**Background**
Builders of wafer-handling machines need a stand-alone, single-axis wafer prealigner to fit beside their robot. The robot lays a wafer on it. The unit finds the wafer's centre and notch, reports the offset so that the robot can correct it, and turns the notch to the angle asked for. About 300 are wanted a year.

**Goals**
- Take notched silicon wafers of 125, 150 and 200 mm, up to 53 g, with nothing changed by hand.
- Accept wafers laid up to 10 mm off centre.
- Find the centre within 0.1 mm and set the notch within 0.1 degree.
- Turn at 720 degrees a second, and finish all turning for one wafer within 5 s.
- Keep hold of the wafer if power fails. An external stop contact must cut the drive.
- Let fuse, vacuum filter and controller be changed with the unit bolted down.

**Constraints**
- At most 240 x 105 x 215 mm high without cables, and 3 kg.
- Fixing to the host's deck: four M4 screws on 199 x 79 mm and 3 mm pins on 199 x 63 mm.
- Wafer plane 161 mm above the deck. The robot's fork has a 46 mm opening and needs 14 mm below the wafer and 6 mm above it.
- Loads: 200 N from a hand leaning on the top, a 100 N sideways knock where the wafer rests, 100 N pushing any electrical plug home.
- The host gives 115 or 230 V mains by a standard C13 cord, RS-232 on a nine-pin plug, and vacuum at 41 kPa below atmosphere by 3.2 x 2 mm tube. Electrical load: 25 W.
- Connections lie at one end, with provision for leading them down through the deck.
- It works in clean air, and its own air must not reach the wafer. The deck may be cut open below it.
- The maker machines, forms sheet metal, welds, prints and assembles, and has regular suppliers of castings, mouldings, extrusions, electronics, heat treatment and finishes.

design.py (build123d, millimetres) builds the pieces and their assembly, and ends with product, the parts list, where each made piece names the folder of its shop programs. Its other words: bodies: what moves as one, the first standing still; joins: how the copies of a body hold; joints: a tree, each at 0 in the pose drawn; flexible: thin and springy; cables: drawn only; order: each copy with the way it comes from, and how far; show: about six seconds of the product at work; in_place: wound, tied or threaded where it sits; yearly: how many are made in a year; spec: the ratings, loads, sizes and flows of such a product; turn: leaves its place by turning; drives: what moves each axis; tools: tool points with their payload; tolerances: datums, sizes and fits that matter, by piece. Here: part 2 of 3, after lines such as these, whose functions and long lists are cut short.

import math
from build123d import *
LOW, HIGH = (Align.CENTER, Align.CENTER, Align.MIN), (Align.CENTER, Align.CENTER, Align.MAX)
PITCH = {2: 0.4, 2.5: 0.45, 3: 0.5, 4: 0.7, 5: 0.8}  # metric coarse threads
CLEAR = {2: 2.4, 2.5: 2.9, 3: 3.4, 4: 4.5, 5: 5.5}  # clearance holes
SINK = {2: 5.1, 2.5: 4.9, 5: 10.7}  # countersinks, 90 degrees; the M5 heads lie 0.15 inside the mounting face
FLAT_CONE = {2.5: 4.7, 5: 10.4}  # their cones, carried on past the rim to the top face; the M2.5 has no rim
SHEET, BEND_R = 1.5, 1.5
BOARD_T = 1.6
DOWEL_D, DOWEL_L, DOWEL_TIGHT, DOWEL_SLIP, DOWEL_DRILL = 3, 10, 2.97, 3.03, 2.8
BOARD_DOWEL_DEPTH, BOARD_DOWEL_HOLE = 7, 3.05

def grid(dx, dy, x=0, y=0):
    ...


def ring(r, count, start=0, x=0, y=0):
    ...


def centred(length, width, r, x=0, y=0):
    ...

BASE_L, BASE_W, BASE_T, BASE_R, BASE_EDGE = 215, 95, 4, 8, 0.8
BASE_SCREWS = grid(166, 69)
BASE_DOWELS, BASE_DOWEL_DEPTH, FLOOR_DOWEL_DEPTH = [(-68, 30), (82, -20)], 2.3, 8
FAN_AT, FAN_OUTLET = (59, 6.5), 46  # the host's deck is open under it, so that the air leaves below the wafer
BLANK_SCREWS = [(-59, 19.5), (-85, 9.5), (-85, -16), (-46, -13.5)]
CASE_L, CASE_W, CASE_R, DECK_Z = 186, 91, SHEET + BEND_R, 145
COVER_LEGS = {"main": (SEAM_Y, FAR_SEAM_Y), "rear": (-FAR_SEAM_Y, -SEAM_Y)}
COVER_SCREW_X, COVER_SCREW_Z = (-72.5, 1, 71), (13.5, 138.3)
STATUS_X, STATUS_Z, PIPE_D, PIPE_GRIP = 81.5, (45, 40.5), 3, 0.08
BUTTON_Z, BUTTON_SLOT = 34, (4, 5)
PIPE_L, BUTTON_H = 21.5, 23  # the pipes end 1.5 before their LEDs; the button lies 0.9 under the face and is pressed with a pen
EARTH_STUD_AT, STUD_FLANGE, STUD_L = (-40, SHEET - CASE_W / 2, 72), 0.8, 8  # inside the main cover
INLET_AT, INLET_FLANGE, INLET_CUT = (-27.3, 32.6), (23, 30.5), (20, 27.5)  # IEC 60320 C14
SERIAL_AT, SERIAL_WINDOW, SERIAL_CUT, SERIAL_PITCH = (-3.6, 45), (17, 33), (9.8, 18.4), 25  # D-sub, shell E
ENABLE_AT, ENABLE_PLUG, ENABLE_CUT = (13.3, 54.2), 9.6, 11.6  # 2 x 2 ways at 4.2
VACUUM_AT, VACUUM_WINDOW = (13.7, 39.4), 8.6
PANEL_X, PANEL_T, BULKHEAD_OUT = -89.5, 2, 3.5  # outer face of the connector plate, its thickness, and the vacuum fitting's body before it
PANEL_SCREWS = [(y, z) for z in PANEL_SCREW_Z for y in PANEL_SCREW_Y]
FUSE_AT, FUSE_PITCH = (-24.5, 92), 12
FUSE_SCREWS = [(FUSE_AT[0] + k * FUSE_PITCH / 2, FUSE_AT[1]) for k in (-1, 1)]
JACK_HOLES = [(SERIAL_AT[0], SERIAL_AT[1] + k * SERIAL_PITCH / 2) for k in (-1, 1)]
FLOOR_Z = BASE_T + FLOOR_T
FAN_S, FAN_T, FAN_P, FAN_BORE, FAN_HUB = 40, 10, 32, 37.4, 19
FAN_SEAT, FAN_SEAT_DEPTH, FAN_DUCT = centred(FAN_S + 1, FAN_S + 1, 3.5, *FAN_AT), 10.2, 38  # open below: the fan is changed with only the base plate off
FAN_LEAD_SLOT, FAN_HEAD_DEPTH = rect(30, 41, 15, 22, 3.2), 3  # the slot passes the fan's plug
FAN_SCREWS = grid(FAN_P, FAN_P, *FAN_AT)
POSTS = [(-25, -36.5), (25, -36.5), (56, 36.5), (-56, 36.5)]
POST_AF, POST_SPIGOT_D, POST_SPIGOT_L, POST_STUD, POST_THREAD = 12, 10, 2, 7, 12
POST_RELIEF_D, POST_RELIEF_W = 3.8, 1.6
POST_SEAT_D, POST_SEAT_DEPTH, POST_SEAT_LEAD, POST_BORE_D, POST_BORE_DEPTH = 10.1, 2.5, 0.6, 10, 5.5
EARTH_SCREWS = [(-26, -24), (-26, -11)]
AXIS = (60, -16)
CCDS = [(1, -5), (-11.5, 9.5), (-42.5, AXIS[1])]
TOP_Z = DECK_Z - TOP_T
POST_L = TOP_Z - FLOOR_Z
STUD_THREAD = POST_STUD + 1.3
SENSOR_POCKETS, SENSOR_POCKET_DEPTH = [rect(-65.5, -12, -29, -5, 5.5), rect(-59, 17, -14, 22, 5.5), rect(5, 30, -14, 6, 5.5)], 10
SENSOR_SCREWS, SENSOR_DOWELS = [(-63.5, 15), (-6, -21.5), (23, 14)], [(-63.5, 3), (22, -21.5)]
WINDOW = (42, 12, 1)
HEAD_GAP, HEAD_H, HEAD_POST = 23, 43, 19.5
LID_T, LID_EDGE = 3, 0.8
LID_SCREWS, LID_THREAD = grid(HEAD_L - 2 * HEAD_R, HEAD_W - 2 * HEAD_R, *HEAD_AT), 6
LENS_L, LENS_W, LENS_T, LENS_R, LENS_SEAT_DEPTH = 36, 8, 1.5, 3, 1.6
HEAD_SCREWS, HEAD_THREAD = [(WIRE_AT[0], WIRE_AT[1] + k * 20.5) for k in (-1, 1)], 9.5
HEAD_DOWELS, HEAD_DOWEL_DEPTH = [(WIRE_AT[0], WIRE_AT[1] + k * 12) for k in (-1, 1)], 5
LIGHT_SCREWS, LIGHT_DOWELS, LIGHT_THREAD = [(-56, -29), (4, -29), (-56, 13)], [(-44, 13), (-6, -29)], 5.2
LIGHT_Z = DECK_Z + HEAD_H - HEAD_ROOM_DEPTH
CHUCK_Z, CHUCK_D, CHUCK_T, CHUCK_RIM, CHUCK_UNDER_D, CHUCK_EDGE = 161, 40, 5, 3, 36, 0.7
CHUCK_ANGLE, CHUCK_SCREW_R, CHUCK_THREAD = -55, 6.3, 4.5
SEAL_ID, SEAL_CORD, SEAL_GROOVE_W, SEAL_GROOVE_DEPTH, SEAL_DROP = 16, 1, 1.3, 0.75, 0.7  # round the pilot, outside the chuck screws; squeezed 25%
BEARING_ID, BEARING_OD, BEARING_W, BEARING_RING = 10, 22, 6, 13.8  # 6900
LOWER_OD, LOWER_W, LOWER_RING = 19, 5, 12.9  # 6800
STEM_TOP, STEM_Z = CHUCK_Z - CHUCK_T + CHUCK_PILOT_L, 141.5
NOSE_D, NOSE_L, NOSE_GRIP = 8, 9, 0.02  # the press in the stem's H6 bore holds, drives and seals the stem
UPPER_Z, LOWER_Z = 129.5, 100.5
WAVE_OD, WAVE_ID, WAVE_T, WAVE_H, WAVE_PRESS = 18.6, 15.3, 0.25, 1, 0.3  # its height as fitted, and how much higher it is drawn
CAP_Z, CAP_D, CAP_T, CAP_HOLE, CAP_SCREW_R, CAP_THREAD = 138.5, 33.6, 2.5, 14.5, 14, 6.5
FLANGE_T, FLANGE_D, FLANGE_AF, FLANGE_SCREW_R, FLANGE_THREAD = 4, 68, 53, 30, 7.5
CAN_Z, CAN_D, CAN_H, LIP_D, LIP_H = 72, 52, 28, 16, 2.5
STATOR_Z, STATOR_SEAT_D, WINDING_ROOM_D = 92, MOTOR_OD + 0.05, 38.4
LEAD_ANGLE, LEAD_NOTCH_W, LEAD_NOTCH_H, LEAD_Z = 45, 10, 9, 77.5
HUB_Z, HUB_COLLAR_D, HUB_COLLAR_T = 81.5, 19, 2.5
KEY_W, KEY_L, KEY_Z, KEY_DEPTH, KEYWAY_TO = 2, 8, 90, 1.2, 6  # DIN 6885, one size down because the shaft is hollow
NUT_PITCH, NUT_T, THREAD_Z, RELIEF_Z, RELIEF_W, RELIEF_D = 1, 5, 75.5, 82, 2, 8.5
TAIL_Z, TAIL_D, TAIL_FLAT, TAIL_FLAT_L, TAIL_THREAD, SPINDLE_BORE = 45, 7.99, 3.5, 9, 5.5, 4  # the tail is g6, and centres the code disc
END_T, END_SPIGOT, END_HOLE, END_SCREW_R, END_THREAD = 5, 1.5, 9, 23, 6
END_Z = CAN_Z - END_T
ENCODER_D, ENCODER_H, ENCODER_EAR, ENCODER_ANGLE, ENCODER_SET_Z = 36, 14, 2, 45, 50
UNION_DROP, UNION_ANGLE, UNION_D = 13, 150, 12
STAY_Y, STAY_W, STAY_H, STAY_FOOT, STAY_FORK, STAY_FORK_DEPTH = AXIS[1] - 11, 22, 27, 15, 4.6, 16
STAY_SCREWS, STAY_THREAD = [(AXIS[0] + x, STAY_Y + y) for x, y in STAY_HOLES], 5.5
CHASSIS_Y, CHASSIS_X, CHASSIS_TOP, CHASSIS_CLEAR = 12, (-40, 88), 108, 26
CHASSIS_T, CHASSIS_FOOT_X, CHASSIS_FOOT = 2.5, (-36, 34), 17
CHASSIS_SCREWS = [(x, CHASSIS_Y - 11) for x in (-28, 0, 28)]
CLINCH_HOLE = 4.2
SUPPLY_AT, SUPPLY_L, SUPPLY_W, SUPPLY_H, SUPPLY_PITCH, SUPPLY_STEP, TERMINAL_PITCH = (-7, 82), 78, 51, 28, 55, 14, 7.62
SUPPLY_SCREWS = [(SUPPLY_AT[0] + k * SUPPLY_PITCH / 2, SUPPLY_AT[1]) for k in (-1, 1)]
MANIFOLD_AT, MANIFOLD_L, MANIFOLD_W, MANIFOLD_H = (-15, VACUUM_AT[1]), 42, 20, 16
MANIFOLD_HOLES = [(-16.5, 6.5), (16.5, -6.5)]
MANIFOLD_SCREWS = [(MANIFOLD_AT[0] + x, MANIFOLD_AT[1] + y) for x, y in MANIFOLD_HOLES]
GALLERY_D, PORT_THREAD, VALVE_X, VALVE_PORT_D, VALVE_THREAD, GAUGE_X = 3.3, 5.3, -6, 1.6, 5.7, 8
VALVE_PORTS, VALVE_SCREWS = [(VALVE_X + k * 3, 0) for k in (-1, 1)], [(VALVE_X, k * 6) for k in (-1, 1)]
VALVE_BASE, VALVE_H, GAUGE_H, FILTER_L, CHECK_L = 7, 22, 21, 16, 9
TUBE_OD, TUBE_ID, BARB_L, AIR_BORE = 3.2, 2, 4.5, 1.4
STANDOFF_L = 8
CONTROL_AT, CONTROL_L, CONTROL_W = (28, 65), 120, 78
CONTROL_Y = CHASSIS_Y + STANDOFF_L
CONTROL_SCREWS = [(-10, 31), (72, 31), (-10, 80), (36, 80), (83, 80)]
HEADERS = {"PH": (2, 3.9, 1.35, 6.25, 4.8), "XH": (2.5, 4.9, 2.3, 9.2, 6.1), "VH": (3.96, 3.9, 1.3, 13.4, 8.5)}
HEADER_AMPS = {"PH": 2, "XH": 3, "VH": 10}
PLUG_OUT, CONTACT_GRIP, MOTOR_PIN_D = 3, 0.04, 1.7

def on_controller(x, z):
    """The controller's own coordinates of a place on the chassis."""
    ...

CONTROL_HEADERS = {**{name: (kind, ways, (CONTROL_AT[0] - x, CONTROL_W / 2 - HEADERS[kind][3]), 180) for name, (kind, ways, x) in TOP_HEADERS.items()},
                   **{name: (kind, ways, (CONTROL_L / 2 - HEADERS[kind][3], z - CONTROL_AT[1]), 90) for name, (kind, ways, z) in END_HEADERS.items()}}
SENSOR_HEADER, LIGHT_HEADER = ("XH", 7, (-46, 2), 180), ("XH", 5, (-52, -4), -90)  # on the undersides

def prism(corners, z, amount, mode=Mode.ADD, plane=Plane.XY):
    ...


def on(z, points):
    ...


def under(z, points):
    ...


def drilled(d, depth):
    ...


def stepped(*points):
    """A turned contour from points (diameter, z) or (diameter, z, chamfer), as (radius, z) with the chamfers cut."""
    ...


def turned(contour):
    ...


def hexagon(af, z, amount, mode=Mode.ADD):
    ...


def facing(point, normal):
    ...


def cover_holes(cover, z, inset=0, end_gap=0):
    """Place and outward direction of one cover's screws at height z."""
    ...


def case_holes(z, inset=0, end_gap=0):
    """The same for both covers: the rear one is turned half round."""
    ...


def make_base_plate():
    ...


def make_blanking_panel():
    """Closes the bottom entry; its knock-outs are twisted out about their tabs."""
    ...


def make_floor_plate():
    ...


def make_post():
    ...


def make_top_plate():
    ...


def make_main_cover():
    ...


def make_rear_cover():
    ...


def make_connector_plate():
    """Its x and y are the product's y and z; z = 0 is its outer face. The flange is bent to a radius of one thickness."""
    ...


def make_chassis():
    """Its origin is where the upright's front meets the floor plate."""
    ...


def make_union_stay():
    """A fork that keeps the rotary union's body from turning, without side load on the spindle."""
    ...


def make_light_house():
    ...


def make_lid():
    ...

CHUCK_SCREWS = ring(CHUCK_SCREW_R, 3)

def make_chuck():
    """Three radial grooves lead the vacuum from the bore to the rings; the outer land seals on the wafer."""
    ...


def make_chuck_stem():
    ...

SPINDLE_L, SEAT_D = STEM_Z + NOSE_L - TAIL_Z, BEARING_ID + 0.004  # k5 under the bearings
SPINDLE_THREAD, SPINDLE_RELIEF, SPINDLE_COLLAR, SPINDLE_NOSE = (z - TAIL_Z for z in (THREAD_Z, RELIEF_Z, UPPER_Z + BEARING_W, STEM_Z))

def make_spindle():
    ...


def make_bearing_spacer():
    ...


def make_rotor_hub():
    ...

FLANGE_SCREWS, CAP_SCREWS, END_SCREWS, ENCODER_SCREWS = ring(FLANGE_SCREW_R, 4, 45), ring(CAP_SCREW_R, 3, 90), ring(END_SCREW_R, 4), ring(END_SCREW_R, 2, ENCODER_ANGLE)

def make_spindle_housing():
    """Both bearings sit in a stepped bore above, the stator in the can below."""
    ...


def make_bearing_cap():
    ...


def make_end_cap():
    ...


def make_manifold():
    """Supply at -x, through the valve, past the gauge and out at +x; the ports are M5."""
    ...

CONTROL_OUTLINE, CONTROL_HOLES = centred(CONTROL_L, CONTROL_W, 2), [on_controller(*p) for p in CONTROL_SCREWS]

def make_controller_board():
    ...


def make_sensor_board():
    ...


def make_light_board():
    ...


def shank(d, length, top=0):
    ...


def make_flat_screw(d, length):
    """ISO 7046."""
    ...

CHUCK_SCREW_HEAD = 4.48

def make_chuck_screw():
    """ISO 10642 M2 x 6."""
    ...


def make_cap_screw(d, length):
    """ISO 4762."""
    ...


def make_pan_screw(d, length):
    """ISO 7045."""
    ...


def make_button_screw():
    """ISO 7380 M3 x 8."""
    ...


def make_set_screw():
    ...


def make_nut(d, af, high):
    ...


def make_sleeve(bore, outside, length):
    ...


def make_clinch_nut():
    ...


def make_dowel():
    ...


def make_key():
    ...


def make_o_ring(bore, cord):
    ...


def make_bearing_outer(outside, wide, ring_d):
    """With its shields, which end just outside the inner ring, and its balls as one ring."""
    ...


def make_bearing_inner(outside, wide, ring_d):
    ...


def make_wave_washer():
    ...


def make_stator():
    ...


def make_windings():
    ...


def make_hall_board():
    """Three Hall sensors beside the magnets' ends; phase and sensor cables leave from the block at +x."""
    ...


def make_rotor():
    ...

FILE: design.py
def make_encoder_case():
    """Hangs below z = 0 by two ears; the cable leaves at +y."""
    with BuildPart() as part:
        Cylinder(ENCODER_D / 2, ENCODER_H, align=HIGH)
        chamfer(part.edges().sort_by(Axis.Z)[0], 1)
        with BuildSketch():
            SlotCenterToCenter(2 * END_SCREW_R, 6)
        extrude(amount=-ENCODER_EAR)
        with Locations((0, ENCODER_D / 2, -ENCODER_H / 2)):
            Box(7, 4, 6)
            with Locations((0, -ENCODER_D / 2, 0)):
                Cylinder(13.5, 2, mode=Mode.SUBTRACT)  # room of the code disc
        drilled(14.6, ENCODER_H)
        with on(0, ring(END_SCREW_R, 2)):
            drilled(CLEAR[2.5], ENCODER_EAR)
    return part.part


def make_encoder_disc():
    with BuildPart() as part:
        with Locations((0, 0, -1)):
            Cylinder(7, END_Z - ENCODER_SET_Z + 2, align=HIGH)
        with Locations((0, 0, -ENCODER_H / 2)):
            Cylinder(12.7, 0.8)
        Hole(4)
        with Locations(facing((7, 0, ENCODER_SET_Z - END_Z), (1, 0, 0))):
            drilled(3, 4)
    return part.part


def barb(z):
    """The contour of a barb for the tube, from z to its tip."""
    return [(TUBE_ID + 0.1, z), (TUBE_ID + 0.1, z + 2), (TUBE_ID + 0.3, z + 2), (TUBE_ID - 0.1, z + BARB_L), (0, z + BARB_L)]


def make_union_stem():
    with BuildPart() as part:
        hexagon(8, 0, -3.5)
        turned(stepped((0, -10), (5, -10), (5, 4, 0.4), (0, 4)))
        Hole(1)
    return part.part


def make_union_body():
    """The barb points to UNION_ANGLE, the torque pin to -y."""
    with BuildPart() as spout:
        turned(stepped((0, 0), (4, 0), (4, UNION_D / 2 + 1), *barb(UNION_D / 2 + 1)))
    way = (*ring(1, 1, UNION_ANGLE)[0], 0)
    with BuildPart() as part:
        turned(stepped((0, -18), (UNION_D, -18, 0.8), (UNION_D, -4, 0.8), (5, -4), (5, -10), (0, -10)))
        with Locations(facing((0, 0, -UNION_DROP), (0, -1, 0))):
            Cylinder(2, 15, align=LOW)
        with Locations(facing((0, 0, -UNION_DROP), way)):
            add(spout.part)
            Cylinder(AIR_BORE / 2, UNION_D, align=LOW, mode=Mode.SUBTRACT)
        drilled(2, UNION_DROP + 1)
    return part.part


def make_bulkhead():
    with BuildPart() as part:
        turned(stepped(*[(d, -z) for d, z in barb(6)[::-1]], (5, -6, 0.4), (5, 0), (7.5, 0), (7.5, BULKHEAD_OUT, 0.5), *barb(BULKHEAD_OUT)))
        Hole(AIR_BORE / 2)
    return part.part


def make_barb_fitting():
    """A check valve in its body keeps the chuck's vacuum if the host's fails."""
    with BuildPart() as part:
        hexagon(7, 0, CHECK_L)
        turned(stepped((0, -4), (5, -4, 0.4), (5, CHECK_L), *barb(CHECK_L)))
        Hole(AIR_BORE / 2)
    return part.part


def make_filter():
    with BuildPart() as part:
        hexagon(9, 0, 3)
        turned(stepped((0, -4), (5, -4, 0.4), (5, 3), (10, 3), (10, FILTER_L, 1), *barb(FILTER_L)))
        Hole(AIR_BORE / 2)
    return part.part


def make_valve():
    """Normally open, as drawn: without power the chuck keeps its vacuum. Energised, it shuts the supply and vents the chuck."""
    ports, screws = ([(x - VALVE_X, y) for x, y in places] for places in (VALVE_PORTS, VALVE_SCREWS))
    with BuildPart() as part:
        Box(14, 16, VALVE_BASE, align=LOW)
        Box(14, 7.6, VALVE_H, align=LOW)
        with under(0, ports):
            drilled(4.4, SEAL_GROOVE_DEPTH)
            drilled(VALVE_PORT_D, 4)
        with Locations((0, 0, 4)):
            Box(ports[1][0] - ports[0][0] + 2, 2, 2, mode=Mode.SUBTRACT)
        with Locations(facing((-7, 0, 10), (-1, 0, 0))):
            drilled(VALVE_PORT_D, 3)  # vent
        with on(VALVE_BASE, screws):
            drilled(CLEAR[2], VALVE_BASE)
    return part.part


def make_gauge():
    with BuildPart() as part:
        hexagon(9, 0, 4)
        turned(stepped((0, -4), (5, -4, 0.4), (5, 4), (9, 4), (9, GAUGE_H, 0.8), (0, GAUGE_H)))
        with under(-4, [(0, 0)]):
            drilled(AIR_BORE, 6)
    return part.part


def tube(start, way_in, through, end, way_out, straight_end=True):
    """Polyurethane tube, straight where it sits on a barb."""
    a, b = Vector(start) + Vector(way_in) * BARB_L, Vector(end) - Vector(way_out) * BARB_L * straight_end
    with BuildPart() as part:
        with BuildLine() as path:
            Line(start, a)
            Spline(a, *through, b, tangents=(way_in, way_out))
            if straight_end:
                Line(b, end)
        with BuildSketch(Plane(start, z_dir=way_in)):
            Circle(TUBE_OD / 2)
            Circle(TUBE_ID / 2, mode=Mode.SUBTRACT)
        sweep(path=path.wire())
    return part.part


GALLERY_Y = CHASSIS_Y - MANIFOLD_H / 2
HOST_TUBE_END = (-158, 7, 1.8)


def make_host_tube():
    return tube((PANEL_X - BULKHEAD_OUT, *VACUUM_AT), (-1, 0, 0), [(-104, 13.2, 36), (-114, 12.5, 29.3), (-126, 12, 21.3), (-141, 12, 11.5), (-151.5, 11, 5)], HOST_TUBE_END, (-0.72, -0.68, -0.1), False)


def make_supply_tube():
    return tube((PANEL_X + 6, *VACUUM_AT), (1, 0, 0), [], (MANIFOLD_AT[0] - MANIFOLD_L / 2 - CHECK_L, GALLERY_Y, MANIFOLD_AT[1]), (1, 0, 0))


def make_chuck_tube():
    x, y = ring(1, 1, UNION_ANGLE)[0]
    reach = UNION_D / 2 + 1
    return tube((MANIFOLD_AT[0] + MANIFOLD_L / 2 + FILTER_L, GALLERY_Y, MANIFOLD_AT[1]), (1, 0, 0), [], (AXIS[0] + x * reach, AXIS[1] + y * reach, TAIL_Z - UNION_DROP), (-x, -y, 0))


def make_fan_frame():
    """Air leaves toward -z, between four struts."""
    with BuildPart() as part:
        prism(centred(FAN_S, FAN_S, 3.4), 0, FAN_T)
        Hole(FAN_BORE / 2)
        Cylinder(FAN_HUB / 2, 2, align=LOW)
        for turn in (45, 135):
            Box(FAN_BORE + 1, 2.5, 2, align=LOW, rotation=(0, 0, turn))
        with on(FAN_T, grid(FAN_P, FAN_P)):
            drilled(3.5, FAN_T)
        with under(0, grid(FAN_P, FAN_P)):
            drilled(5.8, FAN_HEAD_DEPTH)
    return part.part


def make_fan_rotor():
    low, high, tip = 2.4, FAN_T - 0.5, FAN_BORE / 2 - 0.6
    with BuildPart() as blade:
        for r, lean in ((FAN_HUB / 2 - 1.5, 48), (tip + 2, 28)):
            c, s = math.cos(math.radians(lean)), math.sin(math.radians(lean))
            half = 0.47 * (high - low - 0.8) / s
            with BuildSketch(Plane((r, 0, (low + high) / 2), (0, c, s), (1, 0, 0))):
                with BuildLine():
                    ThreePointArc((-half, 0), (0, half * 0.14 + 0.8), (half, 0))
                    ThreePointArc((half, 0), (0, half * 0.14), (-half, 0))
                make_face()
        loft()
        with Locations((0, 0, low)):
            Cylinder(tip, high - low, align=LOW, mode=Mode.INTERSECT)
    with BuildPart() as part:
        with Locations((0, 0, low)):
            Cylinder(FAN_HUB / 2, high - low, align=LOW)
        with PolarLocations(0, 7):
            add(blade.part)
    return part.part


TERMINALS = [-SUPPLY_W / 2 + 3 + (k + 0.5) * TERMINAL_PITCH for k in range(5)]  # +V, -V, earth, N, L


def make_supply():
    edge, floor = SUPPLY_L / 2 - SUPPLY_STEP, SUPPLY_H - 13
    with BuildPart() as part:
        with Locations((-SUPPLY_STEP / 2, 0, 0)):
            Box(SUPPLY_L - SUPPLY_STEP, SUPPLY_W, SUPPLY_H, align=LOW)
        Box(SUPPLY_L, SUPPLY_W, 1.5, align=LOW)
        with Locations((edge + SUPPLY_STEP / 2 - 1, TERMINALS[2], 0)):
            Box(SUPPLY_STEP - 2, 5 * TERMINAL_PITCH + 1.5, floor, align=LOW)
            with GridLocations(0, TERMINAL_PITCH, 1, 6):
                Box(SUPPLY_STEP - 2, 1.5, SUPPLY_H - 5, align=LOW)
        with on(floor, [(edge + SUPPLY_STEP / 2, y) for y in TERMINALS]):
            Cylinder(TERMINAL_PITCH * 0.35, 2.5, align=LOW)  # terminal screws
        with Locations((-SUPPLY_STEP / 2, 0, SUPPLY_H)):
            with GridLocations(8, 8, 6, 4):
                drilled(5, 1)  # vents
        with under(0, ring(SUPPLY_PITCH / 2, 2)):
            drilled(3, 3)
    return part.part


def make_terminal_cover():
    wide = 5 * TERMINAL_PITCH + 1.5
    with BuildPart() as part:
        with Locations((SUPPLY_L / 2, TERMINALS[2], SUPPLY_H - 0.5)):
            Box(SUPPLY_STEP, wide, 1.2, align=(Align.MAX, Align.CENTER, Align.MAX))
            Box(1.2, wide, 7, align=(Align.MAX, Align.CENTER, Align.MAX))
    return part.part


INLET_T, INLET_BEHIND, INLET_TAB_L = CASE_L / 2 + PANEL_X, 16, 8
INLET_FLOOR = INLET_T - 16.5
INLET_PINS = [(-7, -2), (7, -2), (0, 2)]  # L, N, earth


def make_inlet():
    high, wide = INLET_CUT
    with BuildPart() as part:
        prism(centred(*INLET_FLANGE[::-1], 2), 0, INLET_T)
        prism(centred(wide - 0.4, high - 0.4, 2.3), 0, -INLET_BEHIND)
        prism([(-12.3, -8.3, 1), (12.3, -8.3, 1), (12.3, 3.3, 1), (7.3, 8.3, 1), (-7.3, 8.3, 1), (-12.3, 3.3, 1)], INLET_T, INLET_FLOOR - INLET_T, Mode.SUBTRACT)
        with on(INLET_FLOOR, INLET_PINS):
            Box(0.8, 4, INLET_BEHIND, align=HIGH, mode=Mode.SUBTRACT)
        for side in (-1, 1):  # snaps that spring out behind the panel
            with BuildSketch(Plane.XZ):
                Polygon((side * (wide / 2 - 0.5), -PANEL_T - 0.1), (side * (wide / 2 + 0.7), -PANEL_T - 0.1), (side * (wide / 2 - 0.5), -PANEL_T - 7), align=None)
            extrude(amount=4, both=True)
    return part.part


def make_inlet_pin():
    with BuildPart() as part:
        with Locations((0, 0, INLET_FLOOR)):
            Box(2, 4, 13, align=LOW)
            Box(0.8, 4, INLET_FLOOR + INLET_BEHIND, align=HIGH)
        chamfer(part.edges().group_by(Axis.Z)[-1], 0.5)
        with Locations((0, 0, -INLET_BEHIND)):
            Box(0.8, 6.3, INLET_TAB_L, align=HIGH)
    return part.part


RECEPTACLE_L = 16


def make_receptacle():
    """Its nylon sleeve covers the whole tab and grips the wire's insulation."""
    with BuildPart() as part:
        prism(centred(4.5, 9, 1.5), 0, RECEPTACLE_L)
        Box(0.8 - CONTACT_GRIP, 6.3, INLET_TAB_L, align=LOW, mode=Mode.SUBTRACT)
    return part.part


def make_cable_tie():
    """Drawn tight round two leads that lie side by side along y."""
    with BuildPart() as part:
        with BuildSketch():
            SlotOverall(6, 4, rotation=90)
            SlotOverall(4, 2, rotation=90, mode=Mode.SUBTRACT)
        extrude(amount=1.25, both=True)
        with Locations((-3.5, 0, 0)):
            Box(4, 3.5, 4.5)
    return part.part


FUSE_BASE, FUSE_PLINTH, FUSE_H, FUSE_TABS = 7, (21, 8, 2), 13, ring(14, 2)


def make_fuse_holder():
    """3.6 of plastic lie between the earthed inserts and the live clips."""
    with BuildPart() as part:
        Box(33, 11, FUSE_BASE, align=LOW)
        with Locations((0, 0, FUSE_BASE)):
            Box(*FUSE_PLINTH, align=LOW)
        with on(FUSE_BASE + FUSE_PLINTH[2], ring(7.5, 2)):
            Box(4, 6, 5.5, align=LOW)  # clips
        with on(FUSE_BASE, FUSE_TABS):
            Box(0.8, 6.3, INLET_TAB_L, align=LOW)
        with Locations((0, 0, FUSE_H)):
            Cylinder(2.5, 20.4, rotation=(0, 90, 0), mode=Mode.SUBTRACT)
        with under(0, ring(FUSE_PITCH / 2, 2)):
            drilled(2.5, 5.4)
    return part.part


def make_fuse_cover():
    long, wide, _ = FUSE_PLINTH
    with BuildPart() as part:
        Box(long + 2, wide + 2, 10.5, align=LOW)
        Box(long - CONTACT_GRIP, wide - CONTACT_GRIP, 9.5, align=LOW, mode=Mode.SUBTRACT)
    return part.part


def make_fuse():
    with BuildPart() as part:
        turned(stepped((0, -10), (5, -10), (5, -5), (4.6, -5), (4.6, 5), (5, 5), (5, 10), (0, 10)))
    return part.part


RING_T, RING_REACH, LOCK_T = 0.8, 14, 0.5


def make_ring_terminal():
    with BuildPart() as part:
        Cylinder(4, RING_T, align=LOW)
        Box(RING_REACH - 1, 3, RING_T, align=(Align.MAX, Align.CENTER, Align.MIN))
        with Locations(facing((-RING_REACH, 0, 2.2), (1, 0, 0))):
            Cylinder(2, 8, align=LOW)
        Hole(2.15)
    return part.part


def make_lock_washer():
    with BuildPart() as part:
        Cylinder(4, LOCK_T, align=LOW)
        Hole(2.15)
        with PolarLocations(4, 8):
            Box(1.8, 1.2, LOCK_T, align=LOW, mode=Mode.SUBTRACT)
    return part.part


def make_weld_stud():
    with BuildPart() as part:
        turned(stepped((0, 0), (5.5, 0), (5.5, STUD_FLANGE), (4, STUD_FLANGE), (4, STUD_L, 0.4), (0, STUD_L)))
    return part.part


def d_shape(long, high, r):
    slope = high * math.tan(math.radians(10))
    return [(-long / 2 + slope, -high / 2, r), (long / 2 - slope, -high / 2, r), (long / 2, high / 2, r), (-long / 2, high / 2, r)]


SERIAL_BEHIND, JACK_H = 8, 5.8 - PANEL_T


def make_serial_connector():
    pins = [(2.77 * (k - 2), 1.42) for k in range(5)] + [(2.77 * (k - 1.5), -1.42) for k in range(4)]
    with BuildPart() as part:
        prism(centred(30.8, 12.5, 1), 0, -0.8)
        prism(d_shape(18.4, 9.1, 2.6), 0, 5.9)
        prism(d_shape(17.5, 8.3, 2.2), 0.5, 5.4, Mode.SUBTRACT)
        prism(d_shape(19.3, 10.7, 2.6), 0, -5)
        with on(-SERIAL_BEHIND, pins):
            Cylinder(0.5, SERIAL_BEHIND + 5.3, align=LOW)
        with on(0, ring(SERIAL_PITCH / 2, 2)):
            Cylinder(2.5, 4.5, align=HIGH)
            drilled(3, 4.5)
    return part.part


def make_jack_screw():
    with BuildPart() as part:
        hexagon(4.75, 0, JACK_H)
        shank(3, 5.5)
        with Locations((0, 0, JACK_H)):
            drilled(2.6, JACK_H - 0.4)
    return part.part


SOCKET_FLANGE, SOCKET_BEHIND, ENABLE_OUT, ENABLE_WAYS = 1.5, 14, 16.5, grid(4.2, 4.2)


def make_enable_socket():
    with BuildPart() as part:
        Box(13.6, 13.6, SOCKET_FLANGE, align=LOW)
        Box(ENABLE_CUT - 0.2, ENABLE_CUT - 0.2, SOCKET_BEHIND, align=HIGH)
        for side in (-1, 1):  # snaps that spring out behind the panel
            with BuildSketch(Plane.YZ):
                Polygon((side * 5.5, -PANEL_T - 0.1), (side * (ENABLE_CUT / 2 + 0.6), -PANEL_T - 0.1), (side * 5.5, -PANEL_T - 6), align=None)
            extrude(amount=2, both=True)
        with on(SOCKET_FLANGE, ENABLE_WAYS):
            Box(3.6, 3.6, 9, align=HIGH, mode=Mode.SUBTRACT)
    return part.part


def make_enable_plug():
    with BuildPart() as part:
        Box(ENABLE_PLUG, ENABLE_PLUG, ENABLE_OUT, align=LOW)
        with on(0, ENABLE_WAYS):
            Box(3.6 + CONTACT_GRIP, 3.6 + CONTACT_GRIP, 8.5, align=HIGH)
        with on(ENABLE_OUT, ENABLE_WAYS):
            Box(3.4, 3.4, 6, align=HIGH, mode=Mode.SUBTRACT)
        with Locations((ENABLE_PLUG / 2 + 1, 0, 7)):
            Box(2, 3.4, 1.6)
            with Locations((1.3, 0, 0)):
                Box(1.2, 3.4, 13)  # latch
    return part.part


def make_light_pipe():
    with BuildPart() as part:
        turned(stepped((0, -PIPE_L), (PIPE_D - 0.3, -PIPE_L), (PIPE_D - 0.3, -4), (PIPE_D + PIPE_GRIP, -3), (PIPE_D + PIPE_GRIP, 0), (3.5, 0), (3.5, 0.5, 0.3), (0, 0.5)))
    return part.part


def make_button():
    with BuildPart() as part:
        Box(6, 6, 3.6, align=LOW)
        Cone(1.75, 1.5, BUTTON_H, align=LOW)
    return part.part


def make_window():
    with BuildPart() as part:
        Box(*WINDOW, align=HIGH)
    return part.part


def make_lens():
    """Its grooves, eight to the millimetre, run across the underside and are left off."""
    with BuildPart() as part:
        prism(centred(LENS_L, LENS_W, LENS_R), 0, -LENS_T)
    return part.part


def make_ccd():
    """24-pin package on its leads; 28.7 mm of pixels lie under the slot."""
    with BuildPart() as part:
        Box(28.5, 10.4, 1, align=LOW)
        with Locations((0, 0, 1)):
            Box(41.6, 9.1, 3.2, align=LOW)
        with Locations((0, 0, 4.2)):
            Box(33, 4, 0.3, align=HIGH, mode=Mode.SUBTRACT)
    return part.part


def plug_nose(kind, ways, mode, grip=0):
    """What a plug and its header share, with a rib that keys it."""
    pitch, spare, _, front, high = HEADERS[kind]
    wide = (ways - 1) * pitch + spare - 1.6 + grip
    prism([(-wide / 2, 0.8, 0), (wide / 2, 0.8, 0), (wide / 2, high - 1.4, 0), (0.6, high - 1.4, 0), (0.6, high - 0.7, 0), (-0.6, high - 0.7, 0), (-0.6, high - 1.4, 0), (-wide / 2, high - 1.4, 0)],
          front, -5.5, mode, Plane.XZ)


def make_header(kind, ways):
    pitch, spare, back, front, high = HEADERS[kind]
    with BuildPart() as part:
        with Locations((0, (back - front) / 2, 0)):
            Box((ways - 1) * pitch + spare, back + front, high, align=LOW)
        plug_nose(kind, ways, Mode.SUBTRACT)
    return part.part


def make_plug(kind, ways):
    pitch, spare, _, front, high = HEADERS[kind]
    with BuildPart() as part:
        with Locations((0, -front - PLUG_OUT / 2, high / 2)):
            Box((ways - 1) * pitch + spare - 0.4, PLUG_OUT, high - 1)
        plug_nose(kind, ways, Mode.ADD, CONTACT_GRIP)
    return part.part


# Where the pieces stand

FLIP = Rot(180, 0, 0)
CONTROL = Location(Plane((CONTROL_AT[0], CONTROL_Y, CONTROL_AT[1]), (-1, 0, 0), (0, 1, 0)))
MANIFOLD = Location(Plane((MANIFOLD_AT[0], CHASSIS_Y, MANIFOLD_AT[1]), (1, 0, 0), (0, -1, 0)))
SUPPLY = Location(Plane((SUPPLY_AT[0], CHASSIS_Y, SUPPLY_AT[1]), (-1, 0, 0), (0, -1, 0)))
INLET = Location(Plane((PANEL_X, *INLET_AT), (0, 0, -1), (-1, 0, 0)))
SERIAL = Location(Plane((PANEL_X + PANEL_T, *SERIAL_AT), (0, 0, 1), (-1, 0, 0)))
ENABLE = Location(Plane((PANEL_X, *ENABLE_AT), (0, 1, 0), (-1, 0, 0)))
FUSE = Location(Plane((PANEL_X + PANEL_T, *FUSE_AT), (0, 1, 0), (1, 0, 0)))
MOTOR = Pos(*AXIS, STATOR_Z) * Rot(0, 0, LEAD_ANGLE) * FLIP
ENCODER = Pos(*AXIS, END_Z) * Rot(0, 0, ENCODER_ANGLE)
EARTH_STUD = Location(Plane(EARTH_STUD_AT, (0, 0, -1), (0, 1, 0)))
EARTH_RINGS = [*(Pos(x, y, FLOOR_Z) for x, y in EARTH_SCREWS), EARTH_STUD * Pos(0, 0, STUD_FLANGE)]
MAINS_TABS = [*(INLET * Pos(*at, -INLET_BEHIND) * FLIP for at in INLET_PINS), *(FUSE * Pos(*at, FUSE_BASE) for at in FUSE_TABS)]  # L, N, earth; the fuse's two ends
TIES = [(-48, -23, 52), (-55, -7, 77)]
FAN_Z = BASE_T + FAN_SEAT_DEPTH - FAN_T
SUNK = {d: (SINK[d] - head) / 2 for d, head in {**FLAT_CONE, 2: CHUCK_SCREW_HEAD}.items()}  # how far a flat head lies below the face
SOCKETS = {name: (kind, ways, CONTROL * Pos(*at, BOARD_T) * Rot(0, 0, turn)) for name, (kind, ways, at, turn) in CONTROL_HEADERS.items()}
SOCKETS["sensor board"] = (*SENSOR_HEADER[:2], Pos(*SENSOR_HEADER[2], TOP_Z - BOARD_T) * Rot(0, 0, SENSOR_HEADER[3]) * Rot(0, 180, 0))
SOCKETS["light board"] = (*LIGHT_HEADER[:2], Pos(*LIGHT_HEADER[2], LIGHT_Z) * Rot(0, 0, LIGHT_HEADER[3]) * Rot(0, 180, 0))
SOCKET_SIZES = sorted({socket[:2] for socket in SOCKETS.values()})


def spindle_at(z):
    return Pos(*AXIS, z) * Rot(0, 0, CHUCK_ANGLE)


def copies(piece, places):
    return [place * piece for place in places]


def upright(z, points, origin=Location()):
    return [origin * Pos(x, y, z) for x, y in points]


def hanging(z, points, origin=Location()):
    return [origin * Pos(x, y, z) * FLIP for x, y in points]


def on_chassis(y, points, way):
    return [facing((x, y, z), (0, way, 0)) for x, z in points]


def on_panel(x, points):
    return [facing((x, y, z), (-1, 0, 0)) for y, z in points]


def sockets(make, kind, ways):
    return copies(make(kind, ways), [place for *size, place in SOCKETS.values() if size == [kind, ways]])


if __name__ == "__main__":
    short_flat, long_flat, pan_m3, dowel = make_flat_screw(2.5, 6), make_flat_screw(2.5, 8), make_pan_screw(3, 6), make_dowel()
    assembly = Compound(children=[
        Pos(0, 0, BASE_T) * make_floor_plate(),  # Floor plate-1
        Location() * make_base_plate(),  # Base plate-1
        Pos(0, 0, BASE_T - SHEET) * make_blanking_panel(),  # Blanking panel-1
        *copies(make_post(), upright(FLOOR_Z, POSTS)),  # Post
        Pos(0, 0, TOP_Z) * make_top_plate(),  # Top plate-1
        Location() * make_main_cover(),  # Main cover-1
        Rot(0, 0, 180) * make_rear_cover(),  # Rear cover-1
        *copies(make_flat_screw(5, 12), hanging(SUNK[5], BASE_SCREWS)),  # Base screw
        *copies(make_cap_screw(5, 16), hanging(BASE_T + POST_BORE_DEPTH, POSTS)),  # Post screw
        *copies(short_flat, [facing(*hole) for z in COVER_SCREW_Z for hole in case_holes(z, SUNK[2.5])]),  # Cover screw
        *copies(short_flat, hanging(BASE_T - SHEET + SUNK[2.5], BLANK_SCREWS)),  # Panel screw
        # Light house and line sensors
        Pos(0, 0, DECK_Z) * make_light_house(),  # Light house-1
        Pos(0, 0, DECK_Z + HEAD_H) * make_lid(),  # Lid-1
        *copies(long_flat, upright(DECK_Z + HEAD_H + LID_T - SUNK[2.5], LID_SCREWS)),  # Lid screw
        *copies(dowel, upright(DECK_Z + HEAD_DOWEL_DEPTH - DOWEL_L, HEAD_DOWELS) + upright(LIGHT_Z - BOARD_DOWEL_DEPTH, LIGHT_DOWELS)),  # Dowel
        *copies(dowel, hanging(TOP_Z + BOARD_DOWEL_DEPTH, SENSOR_DOWELS) + hanging(BASE_T + FLOOR_DOWEL_DEPTH, BASE_DOWELS)),  # Dowel
        *copies(make_cap_screw(4, 20), hanging(TOP_Z, HEAD_SCREWS)),  # Light house screw
        *copies(make_lens(), upright(DECK_Z + HEAD_GAP + LENS_SEAT_DEPTH, CCDS)),  # Collimator lens
        Pos(0, 0, LIGHT_Z) * make_light_board(),  # Light board-1
        *copies(make_pan_screw(2.5, 6), upright(LIGHT_Z + BOARD_T, LIGHT_SCREWS)),  # Light board screw
        *copies(make_window(), upright(TOP_Z + SENSOR_POCKET_DEPTH, CCDS)),  # Sensor window
        Pos(0, 0, TOP_Z - BOARD_T) * make_sensor_board(),  # Sensor board-1
        *copies(make_ccd(), upright(TOP_Z, CCDS)),  # Line sensor
        *copies(make_cap_screw(3, 8), hanging(TOP_Z - BOARD_T, SENSOR_SCREWS)),  # Sensor board screw
        # Spindle unit
        Pos(*AXIS, CAN_Z) * make_spindle_housing(),  # Spindle housing-1
        *copies(make_cap_screw(3, 10), hanging(TOP_Z - FLANGE_T, FLANGE_SCREWS, Pos(*AXIS))),  # Flange screw
        spindle_at(TAIL_Z) * make_spindle(),  # Spindle-1
        Pos(*AXIS, UPPER_Z) * make_bearing_outer(BEARING_OD, BEARING_W, BEARING_RING),  # Bearing outer ring-1
        spindle_at(UPPER_Z) * make_bearing_inner(BEARING_OD, BEARING_W, BEARING_RING),  # Bearing inner ring-1
        Pos(*AXIS, LOWER_Z) * make_bearing_outer(LOWER_OD, LOWER_W, LOWER_RING),  # Lower bearing outer ring-1
        spindle_at(LOWER_Z) * make_bearing_inner(LOWER_OD, LOWER_W, LOWER_RING),  # Lower bearing inner ring-1
        spindle_at(LOWER_Z + LOWER_W) * make_bearing_spacer(),  # Bearing spacer-1
        Pos(*AXIS, LOWER_Z - WAVE_H - WAVE_PRESS / 2) * make_wave_washer(),  # Wave washer-1
        Pos(*AXIS, CAP_Z) * make_bearing_cap(),  # Bearing cap-1
        *copies(long_flat, upright(CAP_Z + CAP_T - SUNK[2.5], CAP_SCREWS, Pos(*AXIS))),  # Bearing cap screw
        spindle_at(KEY_Z) * Pos(BEARING_ID / 2 - KEY_DEPTH, 0, 0) * make_key(),  # Key-1
        spindle_at(HUB_Z) * make_rotor_hub(),  # Rotor hub-1
        spindle_at(HUB_Z - NUT_T) * make_nut(BEARING_ID, 16, NUT_T),  # Spindle nut-1
        MOTOR * make_rotor(),  # Motor rotor-1
        MOTOR * make_stator(),  # Motor stator-1
        MOTOR * make_windings(),  # Motor windings-1
        MOTOR * make_hall_board(),  # Motor Hall board-1
        Pos(*AXIS, END_Z) * make_end_cap(),  # End cap-1
        *copies(make_cap_screw(2.5, 10), hanging(END_Z, END_SCREWS, Pos(*AXIS))),  # End cap screw
        ENCODER * make_encoder_case(),  # Encoder case-1
        spindle_at(END_Z) * make_encoder_disc(),  # Encoder disc-1
        spindle_at(ENCODER_SET_Z) * facing((TAIL_FLAT + 3, 0, 0), (1, 0, 0)) * make_set_screw(),  # Encoder set screw-1
        *copies(make_cap_screw(2.5, 6), hanging(END_Z - ENCODER_EAR, ENCODER_SCREWS, Pos(*AXIS))),  # Encoder screw
        spindle_at(STEM_Z) * make_chuck_stem(),  # Chuck stem-1
        spindle_at(STEM_TOP - SEAL_DROP - SEAL_GROOVE_W / 2) * make_o_ring(SEAL_ID, SEAL_CORD),  # Chuck O-ring-1
        spindle_at(CHUCK_Z - CHUCK_T) * make_chuck(),  # Chuck-1

        *copies(make_chuck_screw(), upright(-SUNK[2], CHUCK_SCREWS, spindle_at(CHUCK_Z))),  # Chuck screw
        # Vacuum
        spindle_at(TAIL_Z) * make_union_stem(),  # Rotary union stem-1
        Pos(*AXIS, TAIL_Z) * make_union_body(),  # Rotary union body-1
        Pos(AXIS[0], STAY_Y, FLOOR_Z) * make_union_stay(),  # Union stay-1
        *copies(pan_m3, upright(FLOOR_Z + SHEET, STAY_SCREWS)),  # Stay screw
        MANIFOLD * make_manifold(),  # Manifold-1
        *copies(make_cap_screw(3, 20), upright(MANIFOLD_H, MANIFOLD_HOLES, MANIFOLD)),  # Manifold screw
        *copies(make_clinch_nut(), on_chassis(CHASSIS_Y + CHASSIS_T, MANIFOLD_SCREWS, 1)),  # Clinch nut
        MANIFOLD * Pos(VALVE_X, 0, MANIFOLD_H) * make_valve(),  # Vacuum valve-1
        *copies(make_o_ring(2, SEAL_CORD), upright(MANIFOLD_H + SEAL_GROOVE_DEPTH - SEAL_CORD / 2, VALVE_PORTS, MANIFOLD)),  # Valve O-ring
        *copies(make_cap_screw(2, 12), upright(MANIFOLD_H + VALVE_BASE, VALVE_SCREWS, MANIFOLD)),  # Valve screw
        MANIFOLD * Pos(GAUGE_X, 0, MANIFOLD_H) * make_gauge(),  # Vacuum sensor-1
        MANIFOLD * facing((-MANIFOLD_L / 2, 0, MANIFOLD_H / 2), (-1, 0, 0)) * make_barb_fitting(),  # Barb fitting-1
        MANIFOLD * facing((MANIFOLD_L / 2, 0, MANIFOLD_H / 2), (1, 0, 0)) * make_filter(),  # Vacuum filter-1
        on_panel(PANEL_X, [VACUUM_AT])[0] * make_bulkhead(),  # Bulkhead fitting-1
        facing((PANEL_X + PANEL_T, *VACUUM_AT), (1, 0, 0)) * make_nut(5, 8, 2.5),  # Bulkhead nut-1
        Location() * make_host_tube(),  # Host tube-1
        Location() * make_supply_tube(),  # Supply tube-1
        Location() * make_chuck_tube(),  # Chuck tube-1
        # Supply, controller and fan
        Pos(0, CHASSIS_Y, FLOOR_Z) * make_chassis(),  # Chassis-1
        *copies(pan_m3, upright(FLOOR_Z + CHASSIS_T, CHASSIS_SCREWS)),  # Chassis screw
        SUPPLY * make_supply(),  # Power supply-1
        SUPPLY * make_terminal_cover(),  # Terminal cover-1
        *copies(make_pan_screw(3, 5), on_chassis(CHASSIS_Y + CHASSIS_T, SUPPLY_SCREWS, 1)),  # Supply screw
        *copies(make_sleeve(3, CLINCH_HOLE, STANDOFF_L), on_chassis(CHASSIS_Y, CONTROL_SCREWS, 1)),  # Standoff
        CONTROL * make_controller_board(),  # Controller board-1
        *copies(pan_m3, upright(BOARD_T, CONTROL_HOLES, CONTROL)),  # Controller screw
        CONTROL * Pos(*on_controller(STATUS_X, BUTTON_Z), BOARD_T) * make_button(),  # Reset button-1
        *copies(make_light_pipe(), on_chassis(CASE_W / 2, [(STATUS_X, z) for z in STATUS_Z], 1)),  # Light pipe
        *sockets(make_header, "XH", 2),  # Header XH2
        *sockets(make_header, "XH", 3),  # Header XH3
        *sockets(make_header, "XH", 5),  # Header XH5
        *sockets(make_header, "XH", 7),  # Header XH7
        *sockets(make_header, "XH", 4),  # Header XH4
        *sockets(make_header, "VH", 3),  # Header VH3
        *sockets(make_header, "PH", 2),  # Header PH2
        *sockets(make_header, "PH", 3),  # Header PH3
        *sockets(make_plug, "XH", 2),  # Plug XH2
        *sockets(make_plug, "XH", 3),  # Plug XH3
        *sockets(make_plug, "XH", 5),  # Plug XH5
        *sockets(make_plug, "XH", 7),  # Plug XH7
        *sockets(make_plug, "XH", 4),  # Plug XH4
        *sockets(make_plug, "VH", 3),  # Plug VH3
        *sockets(make_plug, "PH", 2),  # Plug PH2
        *sockets(make_plug, "PH", 3),  # Plug PH3
        Pos(*FAN_AT, FAN_Z) * make_fan_frame(),  # Fan frame-1
        Pos(*FAN_AT, FAN_Z) * make_fan_rotor(),  # Fan rotor-1
        *copies(make_cap_screw(3, 10), hanging(FAN_Z + FAN_HEAD_DEPTH, FAN_SCREWS)),  # Fan screw
        *copies(make_ring_terminal(), EARTH_RINGS),  # Earth ring terminal
        *copies(make_lock_washer(), [place * Pos(0, 0, RING_T) for place in EARTH_RINGS]),  # Earth lock washer
        *copies(make_pan_screw(4, 6), upright(FLOOR_Z + RING_T + LOCK_T, EARTH_SCREWS)),  # Earth screw
        EARTH_STUD * make_weld_stud(),  # Earth stud-1
        EARTH_RINGS[2] * Pos(0, 0, RING_T + LOCK_T) * make_nut(4, 7, 3.2),  # Earth nut-1
        # Connector end
        Location(Plane.YZ.offset(PANEL_X)) * make_connector_plate(),  # Connector plate-1
        *copies(make_button_screw(), on_panel(PANEL_X, PANEL_SCREWS)),  # Connector plate screw
        *copies(short_flat, on_panel(PANEL_X + SUNK[2.5], FUSE_SCREWS)),  # Fuse holder screw
        INLET * make_inlet(),  # Mains inlet-1
        *copies(make_inlet_pin(), upright(0, INLET_PINS, INLET)),  # Mains inlet pin
        FUSE * make_fuse_holder(),  # Fuse holder-1
        FUSE * Pos(0, 0, FUSE_H) * Rot(0, 90, 0) * make_fuse(),  # Fuse-1
        FUSE * Pos(0, 0, FUSE_BASE) * make_fuse_cover(),  # Fuse cover-1
        *copies(make_receptacle(), MAINS_TABS),  # Insulated receptacle
        *copies(make_cable_tie(), [Pos(*at) for at in TIES]),  # Cable tie
        SERIAL * make_serial_connector(),  # Serial connector-1
        *copies(make_jack_screw(), on_panel(PANEL_X, JACK_HOLES)),  # Jack screw
        ENABLE * make_enable_socket(),  # Enable socket-1
        ENABLE * Pos(0, 0, SOCKET_FLANGE) * make_enable_plug(),  # Enable plug-1
    ])


UP, DOWN, EAST, WEST, FRONT, REAR = [0, 0, 1], [0, 0, -1], [1, 0, 0], [-1, 0, 0], [0, -1, 0], [0, 1, 0]
ALU, SHEET_ALU, ANODISED = "aluminium 6061-T6", "aluminium 5052-H32", "#b6b8ac anodised aluminium"
MOTOR_NAME = "frameless torque motor 40 x 8, bore 17, 0.1 N m rated, 0.3 peak, Hall sensors, radial leads"
ENCODER_NAME = "optical kit encoder 36 mm, ears at 46, bore 8, 2500 lines with index, 5 V"
UNION_NAME = "miniature rotary union M5 with gasket, for vacuum, ball bearings, barb 2 mm"
FAN_NAME = "axial fan 40 x 40 x 10, 24 V 1.5 W, 11 m3/h"
INLET_NAME = "IEC appliance inlet C14, 10 A 250 V, snap-in, 2 mm panel, deep flange"
SUPPLY_NAME = "enclosed power supply 100-240 V AC to 24 V 25 W, 1.1 A, 78 x 51 x 28"


def made(name, material=ALU, finish=ANODISED, **more):
    return {name: {"folder": name.lower().replace(" ", "_"), "material": material, "finish": finish, **more}}


def bought(name, material, finish, grams=None, *threads):
    return {"bought": name, "material": material, "finish": finish, **({"grams": grams} if grams else {}), **({"threads": list(threads)} if threads else {})}


def thread(male, d, start, end):
    start, end = ([0, 0, p] if isinstance(p, (int, float)) else list(p) for p in (start, end))
    return {"male": male, "d": d, "pitch": PITCH[d], "from": start, "to": end}


def flat_screw(d, length):
    return bought(f"countersunk screw ISO 7046 M{d} x {length}, cross recess, A2", "stainless steel 304", "stainless steel", None, thread(True, d, (d - FLAT_CONE[d]) / 2, -length))


def hose(length):
    return {**bought(f"polyurethane vacuum tube 3.2 x 2, {length} long", "TPU", "clear"), "tube": TUBE_OD, "flexible": True}


def named(name, *numbers):
    return [f"{name}-{k}" for k in numbers]


def socket_copy(part, name):
    """The copy of the header or plug of that name."""
    kind, ways, _ = SOCKETS[name]
    return f"{part} {kind}{ways}-{[n for n, s in SOCKETS.items() if s[:2] == (kind, ways)].index(name) + 1}"


def spot(place, point, way):
    """A cable's point and direction, given in a piece's coordinates."""
    a, b = ((place * Pos(p)).position for p in (Vector(point), Vector(point) + Vector(way)))
    return ([round(v, 2) for v in a], [round(v, 3) for v in b - a])


def into_plug(name, across=0, way=1):
    kind, _, place = SOCKETS[name]
    return spot(place, (across, -HEADERS[kind][3] - PLUG_OUT, HEADERS[kind][4] / 2), (0, way, 0))


def terminal(k, way):
    return spot(SUPPLY, (SUPPLY_L / 2 - 4.5, TERMINALS[k], SUPPLY_H - 11.7), (way, 0, 0))


def mains_tab(k, way):
    return spot(MAINS_TABS[k], (0, 0, RECEPTACLE_L), (0, 0, way))


def tied(k, side, way):
    x, y, z = TIES[k]
    return (x, y + side, z), way


def earth_ring(k, way):
    return spot(EARTH_RINGS[k], (-RING_REACH, 0, 2.2), (way, 0, 0))


def cable(d, colour, *points):
    return {"d": d, "finish": f"{colour} plastic", "through": [["frame", list(point), list(way)] for point, way in points]}


def put(copies, way=UP, travel=40):
    return {"put": [copies] if isinstance(copies, str) else copies, "from": list(way), "travel": travel}


def plugged(name):
    return put(socket_copy("Plug", name), into_plug(name, way=-1)[1], 6.5)


def cover_steps(cover):
    """One cover's screws, side by side and end by end."""
    owners = [name for name in COVER_LEGS for _ in cover_holes(name, 0)]
    holes = [(k, way) for k, (owner, (_, way)) in enumerate(zip(owners, case_holes(0)), 1) if owner == cover]
    return [put(named("Cover screw", *[k + row for k, w in holes if w == way for row in (0, len(owners))]), way, 15) for way in dict.fromkeys(w for _, w in holes)]


OVER = CHASSIS_TOP + 9  # cables cross the chassis at this height
PAIR = [("red", -1.25), ("black", 1.25)]  # red on pin 1, 24 V
INNER_RINGS = ["Bearing inner ring-1", "Lower bearing inner ring-1"]
LOOP_X = PANEL_X - SOCKET_FLANGE - ENABLE_OUT

product = {
    "name": "Single-axis wafer prealigner",
    "yearly": 300,
    "pieces": {
        **made("Base plate"), **made("Floor plate"), **made("Light house"), **made("Lid"),
        **made("Top plate", threads=[thread(False, 5, (*p, 0), (*p, STUD_THREAD)) for p in POSTS]),
        **made("Post", finish="aluminium", threads=[thread(True, 5, POST_L + POST_RELIEF_W, POST_L + POST_STUD)]),
        **made("Main cover", SHEET_ALU), **made("Rear cover", SHEET_ALU), **made("Blanking panel", SHEET_ALU),
        **made("Connector plate", SHEET_ALU, "black paint"), **made("Chassis", SHEET_ALU, "aluminium"), **made("Union stay", SHEET_ALU, "aluminium"),
        **made("Chuck", "PPSU", "#c8bc8c plastic"),
        **made("Chuck stem"), **made("Spindle housing"), **made("Bearing cap"), **made("End cap"), **made("Manifold"),
        **made("Spindle", "stainless steel 304", "stainless steel"),
        **made("Bearing spacer", "stainless steel 303", "stainless steel"), **made("Rotor hub", "stainless steel 303", "stainless steel"),
        **made("Controller board", "FR4", "green"), **made("Sensor board", "FR4", "green"), **made("Light board", "FR4", "green"),
        "Base screw": flat_screw(5, 12), "Lid screw": flat_screw(2.5, 8), "Bearing cap screw": flat_screw(2.5, 8),
        **{name: flat_screw(2.5, 6) for name in ("Cover screw", "Panel screw", "Fuse holder screw")},
        "Chuck screw": {"bought": "ISO10642 M2x6", "material": "stainless steel 304", "finish": "stainless steel"},
        **{name: {"bought": size} for name, size in {
            "Post screw": "ISO4762 M5x16", "Light house screw": "ISO4762 M4x20", "Flange screw": "ISO4762 M3x10", "Manifold screw": "ISO4762 M3x20",
            "End cap screw": "ISO4762 M2.5x10", "Encoder screw": "ISO4762 M2.5x6", "Valve screw": "ISO4762 M2x12", "Connector plate screw": "ISO7380 M3x8",
            "Light board screw": "ISO7045 M2.5x6", "Sensor board screw": "ISO4762 M3x8", "Stay screw": "ISO7045 M3x6", "Chassis screw": "ISO7045 M3x6",
            "Controller screw": "ISO7045 M3x6", "Supply screw": "ISO7045 M3x5", "Fan screw": "ISO4762 M3x10", "Earth screw": "ISO7045 M4x6",
            "Encoder set screw": "ISO4026 M3x3", "Spindle nut": "ISO4035 M10x1", "Bulkhead nut": "ISO4035 M5", "Earth nut": "ISO4032 M4", "Dowel": "ISO2338 3x10",
            "Clinch nut": "CLINCH M3", "Standoff": "STANDOFF M3x8", "Bearing outer ring": "BEARING 6900", "Bearing inner ring": "BEARING 6900",
            "Lower bearing outer ring": "BEARING 6800", "Lower bearing inner ring": "BEARING 6800"}.items()},
        "Chuck O-ring": bought("ORING 16x1", "rubber FKM", "black rubber"), "Valve O-ring": bought("ORING 2x1", "rubber FKM", "black rubber"),
        "Wave washer": {**bought("wave spring washer for a 19 mm bearing bore, 18.6 x 15.3 x 0.25, free height 1.9, 25 N at 1", "spring steel", "bright steel", 0.17), "flexible": True},
        "Key": bought("parallel key DIN 6885 A 2 x 2 x 8", "steel C45", "steel"),
        "Motor stator": bought(MOTOR_NAME, "laminated silicon steel", "steel", 29.5), "Motor windings": bought(MOTOR_NAME, "copper, potted", "copper", 30),
        "Motor rotor": bought(MOTOR_NAME, "steel ring with neodymium magnets", "nickel", 22.4), "Motor Hall board": bought(MOTOR_NAME, "glass-epoxy board", "green", 1.5),
        "Encoder case": bought(ENCODER_NAME, "PC", "black plastic", 18),
        "Encoder disc": bought(ENCODER_NAME, "aluminium", "aluminium", 6, thread(False, 3, (7, 0, ENCODER_SET_Z - END_Z), (3.7, 0, ENCODER_SET_Z - END_Z))),
        "Rotary union stem": bought(UNION_NAME, "stainless steel 303", "stainless steel", 3, thread(True, 5, 0, 4)), "Rotary union body": bought(UNION_NAME, "brass", "nickel", 11),
        "Vacuum valve": bought("miniature 3/2 solenoid valve for vacuum, normally open, 24 V 1 W, manifold mounting", "PBT-GF30", "light grey plastic", 14),
        "Vacuum sensor": bought("vacuum sensor M5 with gasket, 0 to -101 kPa, 24 V, 1 to 5 V output", "PBT-GF30", "dark grey plastic", 6, thread(True, 5, 0, -4)),
        "Vacuum filter": bought("in-line vacuum filter M5 with gasket, barb 2 mm, 10 micron", "PC", "white plastic", 4, thread(True, 5, 0, -4)),
        "Barb fitting": bought("miniature barb fitting M5 with gasket and check valve, tube 3.2 x 2", "brass", "nickel", None, thread(True, 5, 0, -4)),
        "Bulkhead fitting": bought("miniature bulkhead barb union M5, tube 3.2 x 2", "brass", "nickel", None, thread(True, 5, 0, -6)),
        "Host tube": hose(77), "Supply tube": hose(41), "Chuck tube": hose(39),
        "Power supply": bought(SUPPLY_NAME, "aluminium", "aluminium", 170, *[thread(False, 3, (x, 0, 0), (x, 0, 3)) for x, _ in ring(SUPPLY_PITCH / 2, 2)]),
        "Terminal cover": bought(SUPPLY_NAME, "PC", "clear", 1),
        "Fan frame": bought(FAN_NAME, "PBT-GF30", "black plastic", 9.9), "Fan rotor": bought(FAN_NAME, "PBT-GF30", "dark grey plastic", 6.8),
        "Mains inlet": bought(INLET_NAME, "PA6 V0", "black plastic", 8), "Mains inlet pin": bought(INLET_NAME, "brass", "nickel", 1),
        "Insulated receptacle": bought("fully insulated tab receptacle 6.3 x 0.8, 0.5 to 1.5 mm2, 10 A 250 V", "PA6 V0", "red plastic", 0.9),
        "Cable tie": bought("nylon tie strap 2.5 x 100, 80 N", "PA6", "white plastic"),
        "Fuse cover": bought("push-on insulating cover for a 5 x 20 chassis holder", "PC V0", "clear"),
        "Fuse holder": bought("chassis fuse holder 5 x 20, 6.3 A 250 V, 6.3 mm tabs, M2.5 brass inserts", "PBT-GF30 V0", "black plastic", 4, *[thread(False, 2.5, (x, 0, 0), (x, 0, 5.4)) for x, _ in ring(FUSE_PITCH / 2, 2)]),
        "Fuse": bought("glass fuse 5 x 20, T 1 A 250 V", "glass", "nickel", 1),
        "Earth ring terminal": bought("ring terminal M4, 0.5 to 1.5 mm2", "copper", "tin", 0.8),
        "Earth lock washer": bought("toothed lock washer DIN 6797 A 4.3, A2", "stainless steel 304", "stainless steel"),
        "Earth stud": bought("weld stud ISO 13918 PT M4 x 8", SHEET_ALU, "aluminium", None, thread(True, 4, STUD_FLANGE, STUD_L)),
        "Serial connector": {**bought("D-sub connector DE-9 male, solder cups, threaded inserts", "steel", "nickel", 7, *[thread(False, 3, (x, 0, 0), (x, 0, -4.5)) for x, _ in ring(SERIAL_PITCH / 2, 2)]),
                             "inside": "#5c241a plastic"},
        "Jack screw": bought("D-sub jack screw M3, 4.75 across flats", "brass", "nickel", None, thread(True, 3, 0, -5.5)),
        "Enable socket": bought("panel connector 2 x 2 ways, 4.2 mm pitch, snap-in, 9 A", "PA6", "#e4e0c0 plastic", 2.5),
        "Enable plug": bought("cable plug 2 x 2 ways, 4.2 mm pitch, with latch, 9 A", "PA6", "#e4e0c0 plastic", 2),
        "Light pipe": bought("press-in panel light pipe 3 x 21.5, crush ribs", "PC", "clear"),
        "Reset button": bought("tact switch 6 x 6 x 23, 50 mA", "PA6", "black plastic", 0.6),
        "Sensor window": bought("optical window 42 x 12 x 1, red filter glass", "glass", "clear"),
        "Collimator lens": bought("linear Fresnel lens, f 15, cut to 36 x 8 x 1.5", "acrylic", "clear"),
        "Line sensor": bought("CMOS linear image sensor S11639-01, 2048 pixels of 14 micron, 10 MHz, 5 V, DIP-24", "LCP", "dark grey plastic", 2.5),
        **{f"{part} {kind}{ways}": bought(f"JST {kind} {what}, {ways} ways, {HEADER_AMPS[kind]} A", "PA6", "white plastic")
           for kind, ways in SOCKET_SIZES for part, what in (("Header", "side-entry header"), ("Plug", "keyed crimp plug"))},
    },
    "bodies": {
        "frame": ["Floor plate-1"],
        "chuck": ["Spindle-1", *INNER_RINGS, "Bearing spacer-1", "Key-1", "Rotor hub-1", "Spindle nut-1", "Motor rotor-1", "Encoder disc-1", "Encoder set screw-1",
                  "Chuck stem-1", "Chuck O-ring-1", "Chuck-1", *named("Chuck screw", 1, 2, 3), "Rotary union stem-1"],
        "impeller": ["Fan rotor-1"],
    },
    # The spindle nut, the encoder's set screw and the union's stem turn with the spindle and are set with threadlocker; only their threads are listed
    # The chuck screws go in dry, with a nylon patch, and take 0.06 N m: 150 N each, 13 MPa under the head.
    "joins": [
        ["Chuck stem-1", "Spindle-1", "press"], *[[c, "Spindle-1", "press"] for c in INNER_RINGS],
        ["Motor rotor-1", "Rotor hub-1", "glue"], ["Motor stator-1", "Spindle housing-1", "glue"], *[[c, "Top plate-1", "glue"] for c in named("Sensor window", 1, 2, 3)],
        *[[c, "Light house-1", "glue"] for c in named("Collimator lens", 1, 2, 3)],
        *[[f"Dowel-{k}", plate, "press"] for plate, ks in (("Light house-1", (1, 2, 3, 4)), ("Top plate-1", (5, 6)), ("Floor plate-1", (7, 8))) for k in ks],
        *[[f"Insulated receptacle-{k}", tab, "press"] for k, tab in enumerate(named("Mains inlet pin", 1, 2, 3) + named("Fuse holder", 1, 1), 1)], ["Fuse cover-1", "Fuse holder-1", "press"],
        *[[c, "Chassis-1", "press"] for c in named("Clinch nut", 1, 2) + named("Standoff", 1, 2, 3, 4, 5)],  # self-clinching: the sheet flows into a groove under each head
        *[[c, "Rear cover-1", "press"] for c in named("Light pipe", 1, 2)],
        ["Earth stud-1", "Main cover-1", "weld"],
        ["Mains inlet-1", "Connector plate-1", "snap"], ["Enable socket-1", "Connector plate-1", "snap"], ["Enable plug-1", "Enable socket-1", "press"], ["Fuse-1", "Fuse holder-1", "snap"],  # the enable plug also latches
        ["Host tube-1", "Bulkhead fitting-1", "press"], ["Supply tube-1", "Bulkhead fitting-1", "press"], ["Supply tube-1", "Barb fitting-1", "press"],
        ["Chuck tube-1", "Vacuum filter-1", "press"], ["Chuck tube-1", "Rotary union body-1", "press"],
        *[[c, "Sensor board-1", "solder"] for c in named("Line sensor", 1, 2, 3)],
        ["Reset button-1", "Controller board-1", "solder"],
        *[[socket_copy("Header", name), {"sensor board": "Sensor board-1", "light board": "Light board-1"}.get(name, "Controller board-1"), "solder"] for name in SOCKETS],
        *[[socket_copy("Plug", name), socket_copy("Header", name), "press"] for name in SOCKETS],  # each plug also clicks behind a ramp
    ],
    # The spindle's press seats are drawn at the middle of their bands: the nose is 8.017 to 8.023, the bearing seat 10 k5.
    "tolerances": {
        "Spindle": {"features": [{"at": [(NOSE_D + NOSE_GRIP) / 2, 0, SPINDLE_NOSE + NOSE_L / 2], "size": "js5"},
                                 {"at": [SEAT_D / 2, 0, SPINDLE_COLLAR - BEARING_W / 2], "size": "js5"}]},
        "Chuck stem": {"features": [{"at": [NOSE_D / 2, 0, NOSE_L / 2], "size": "H6"}]},
    },
    "joints": [
        {"name": "theta", "type": "hinge", "on": "frame", "moves": "chuck", "at": [*AXIS, CHUCK_Z], "axis": UP},
        {"name": "fan", "type": "hinge", "on": "frame", "moves": "impeller", "at": [*FAN_AT, FAN_Z], "axis": UP},
    ],
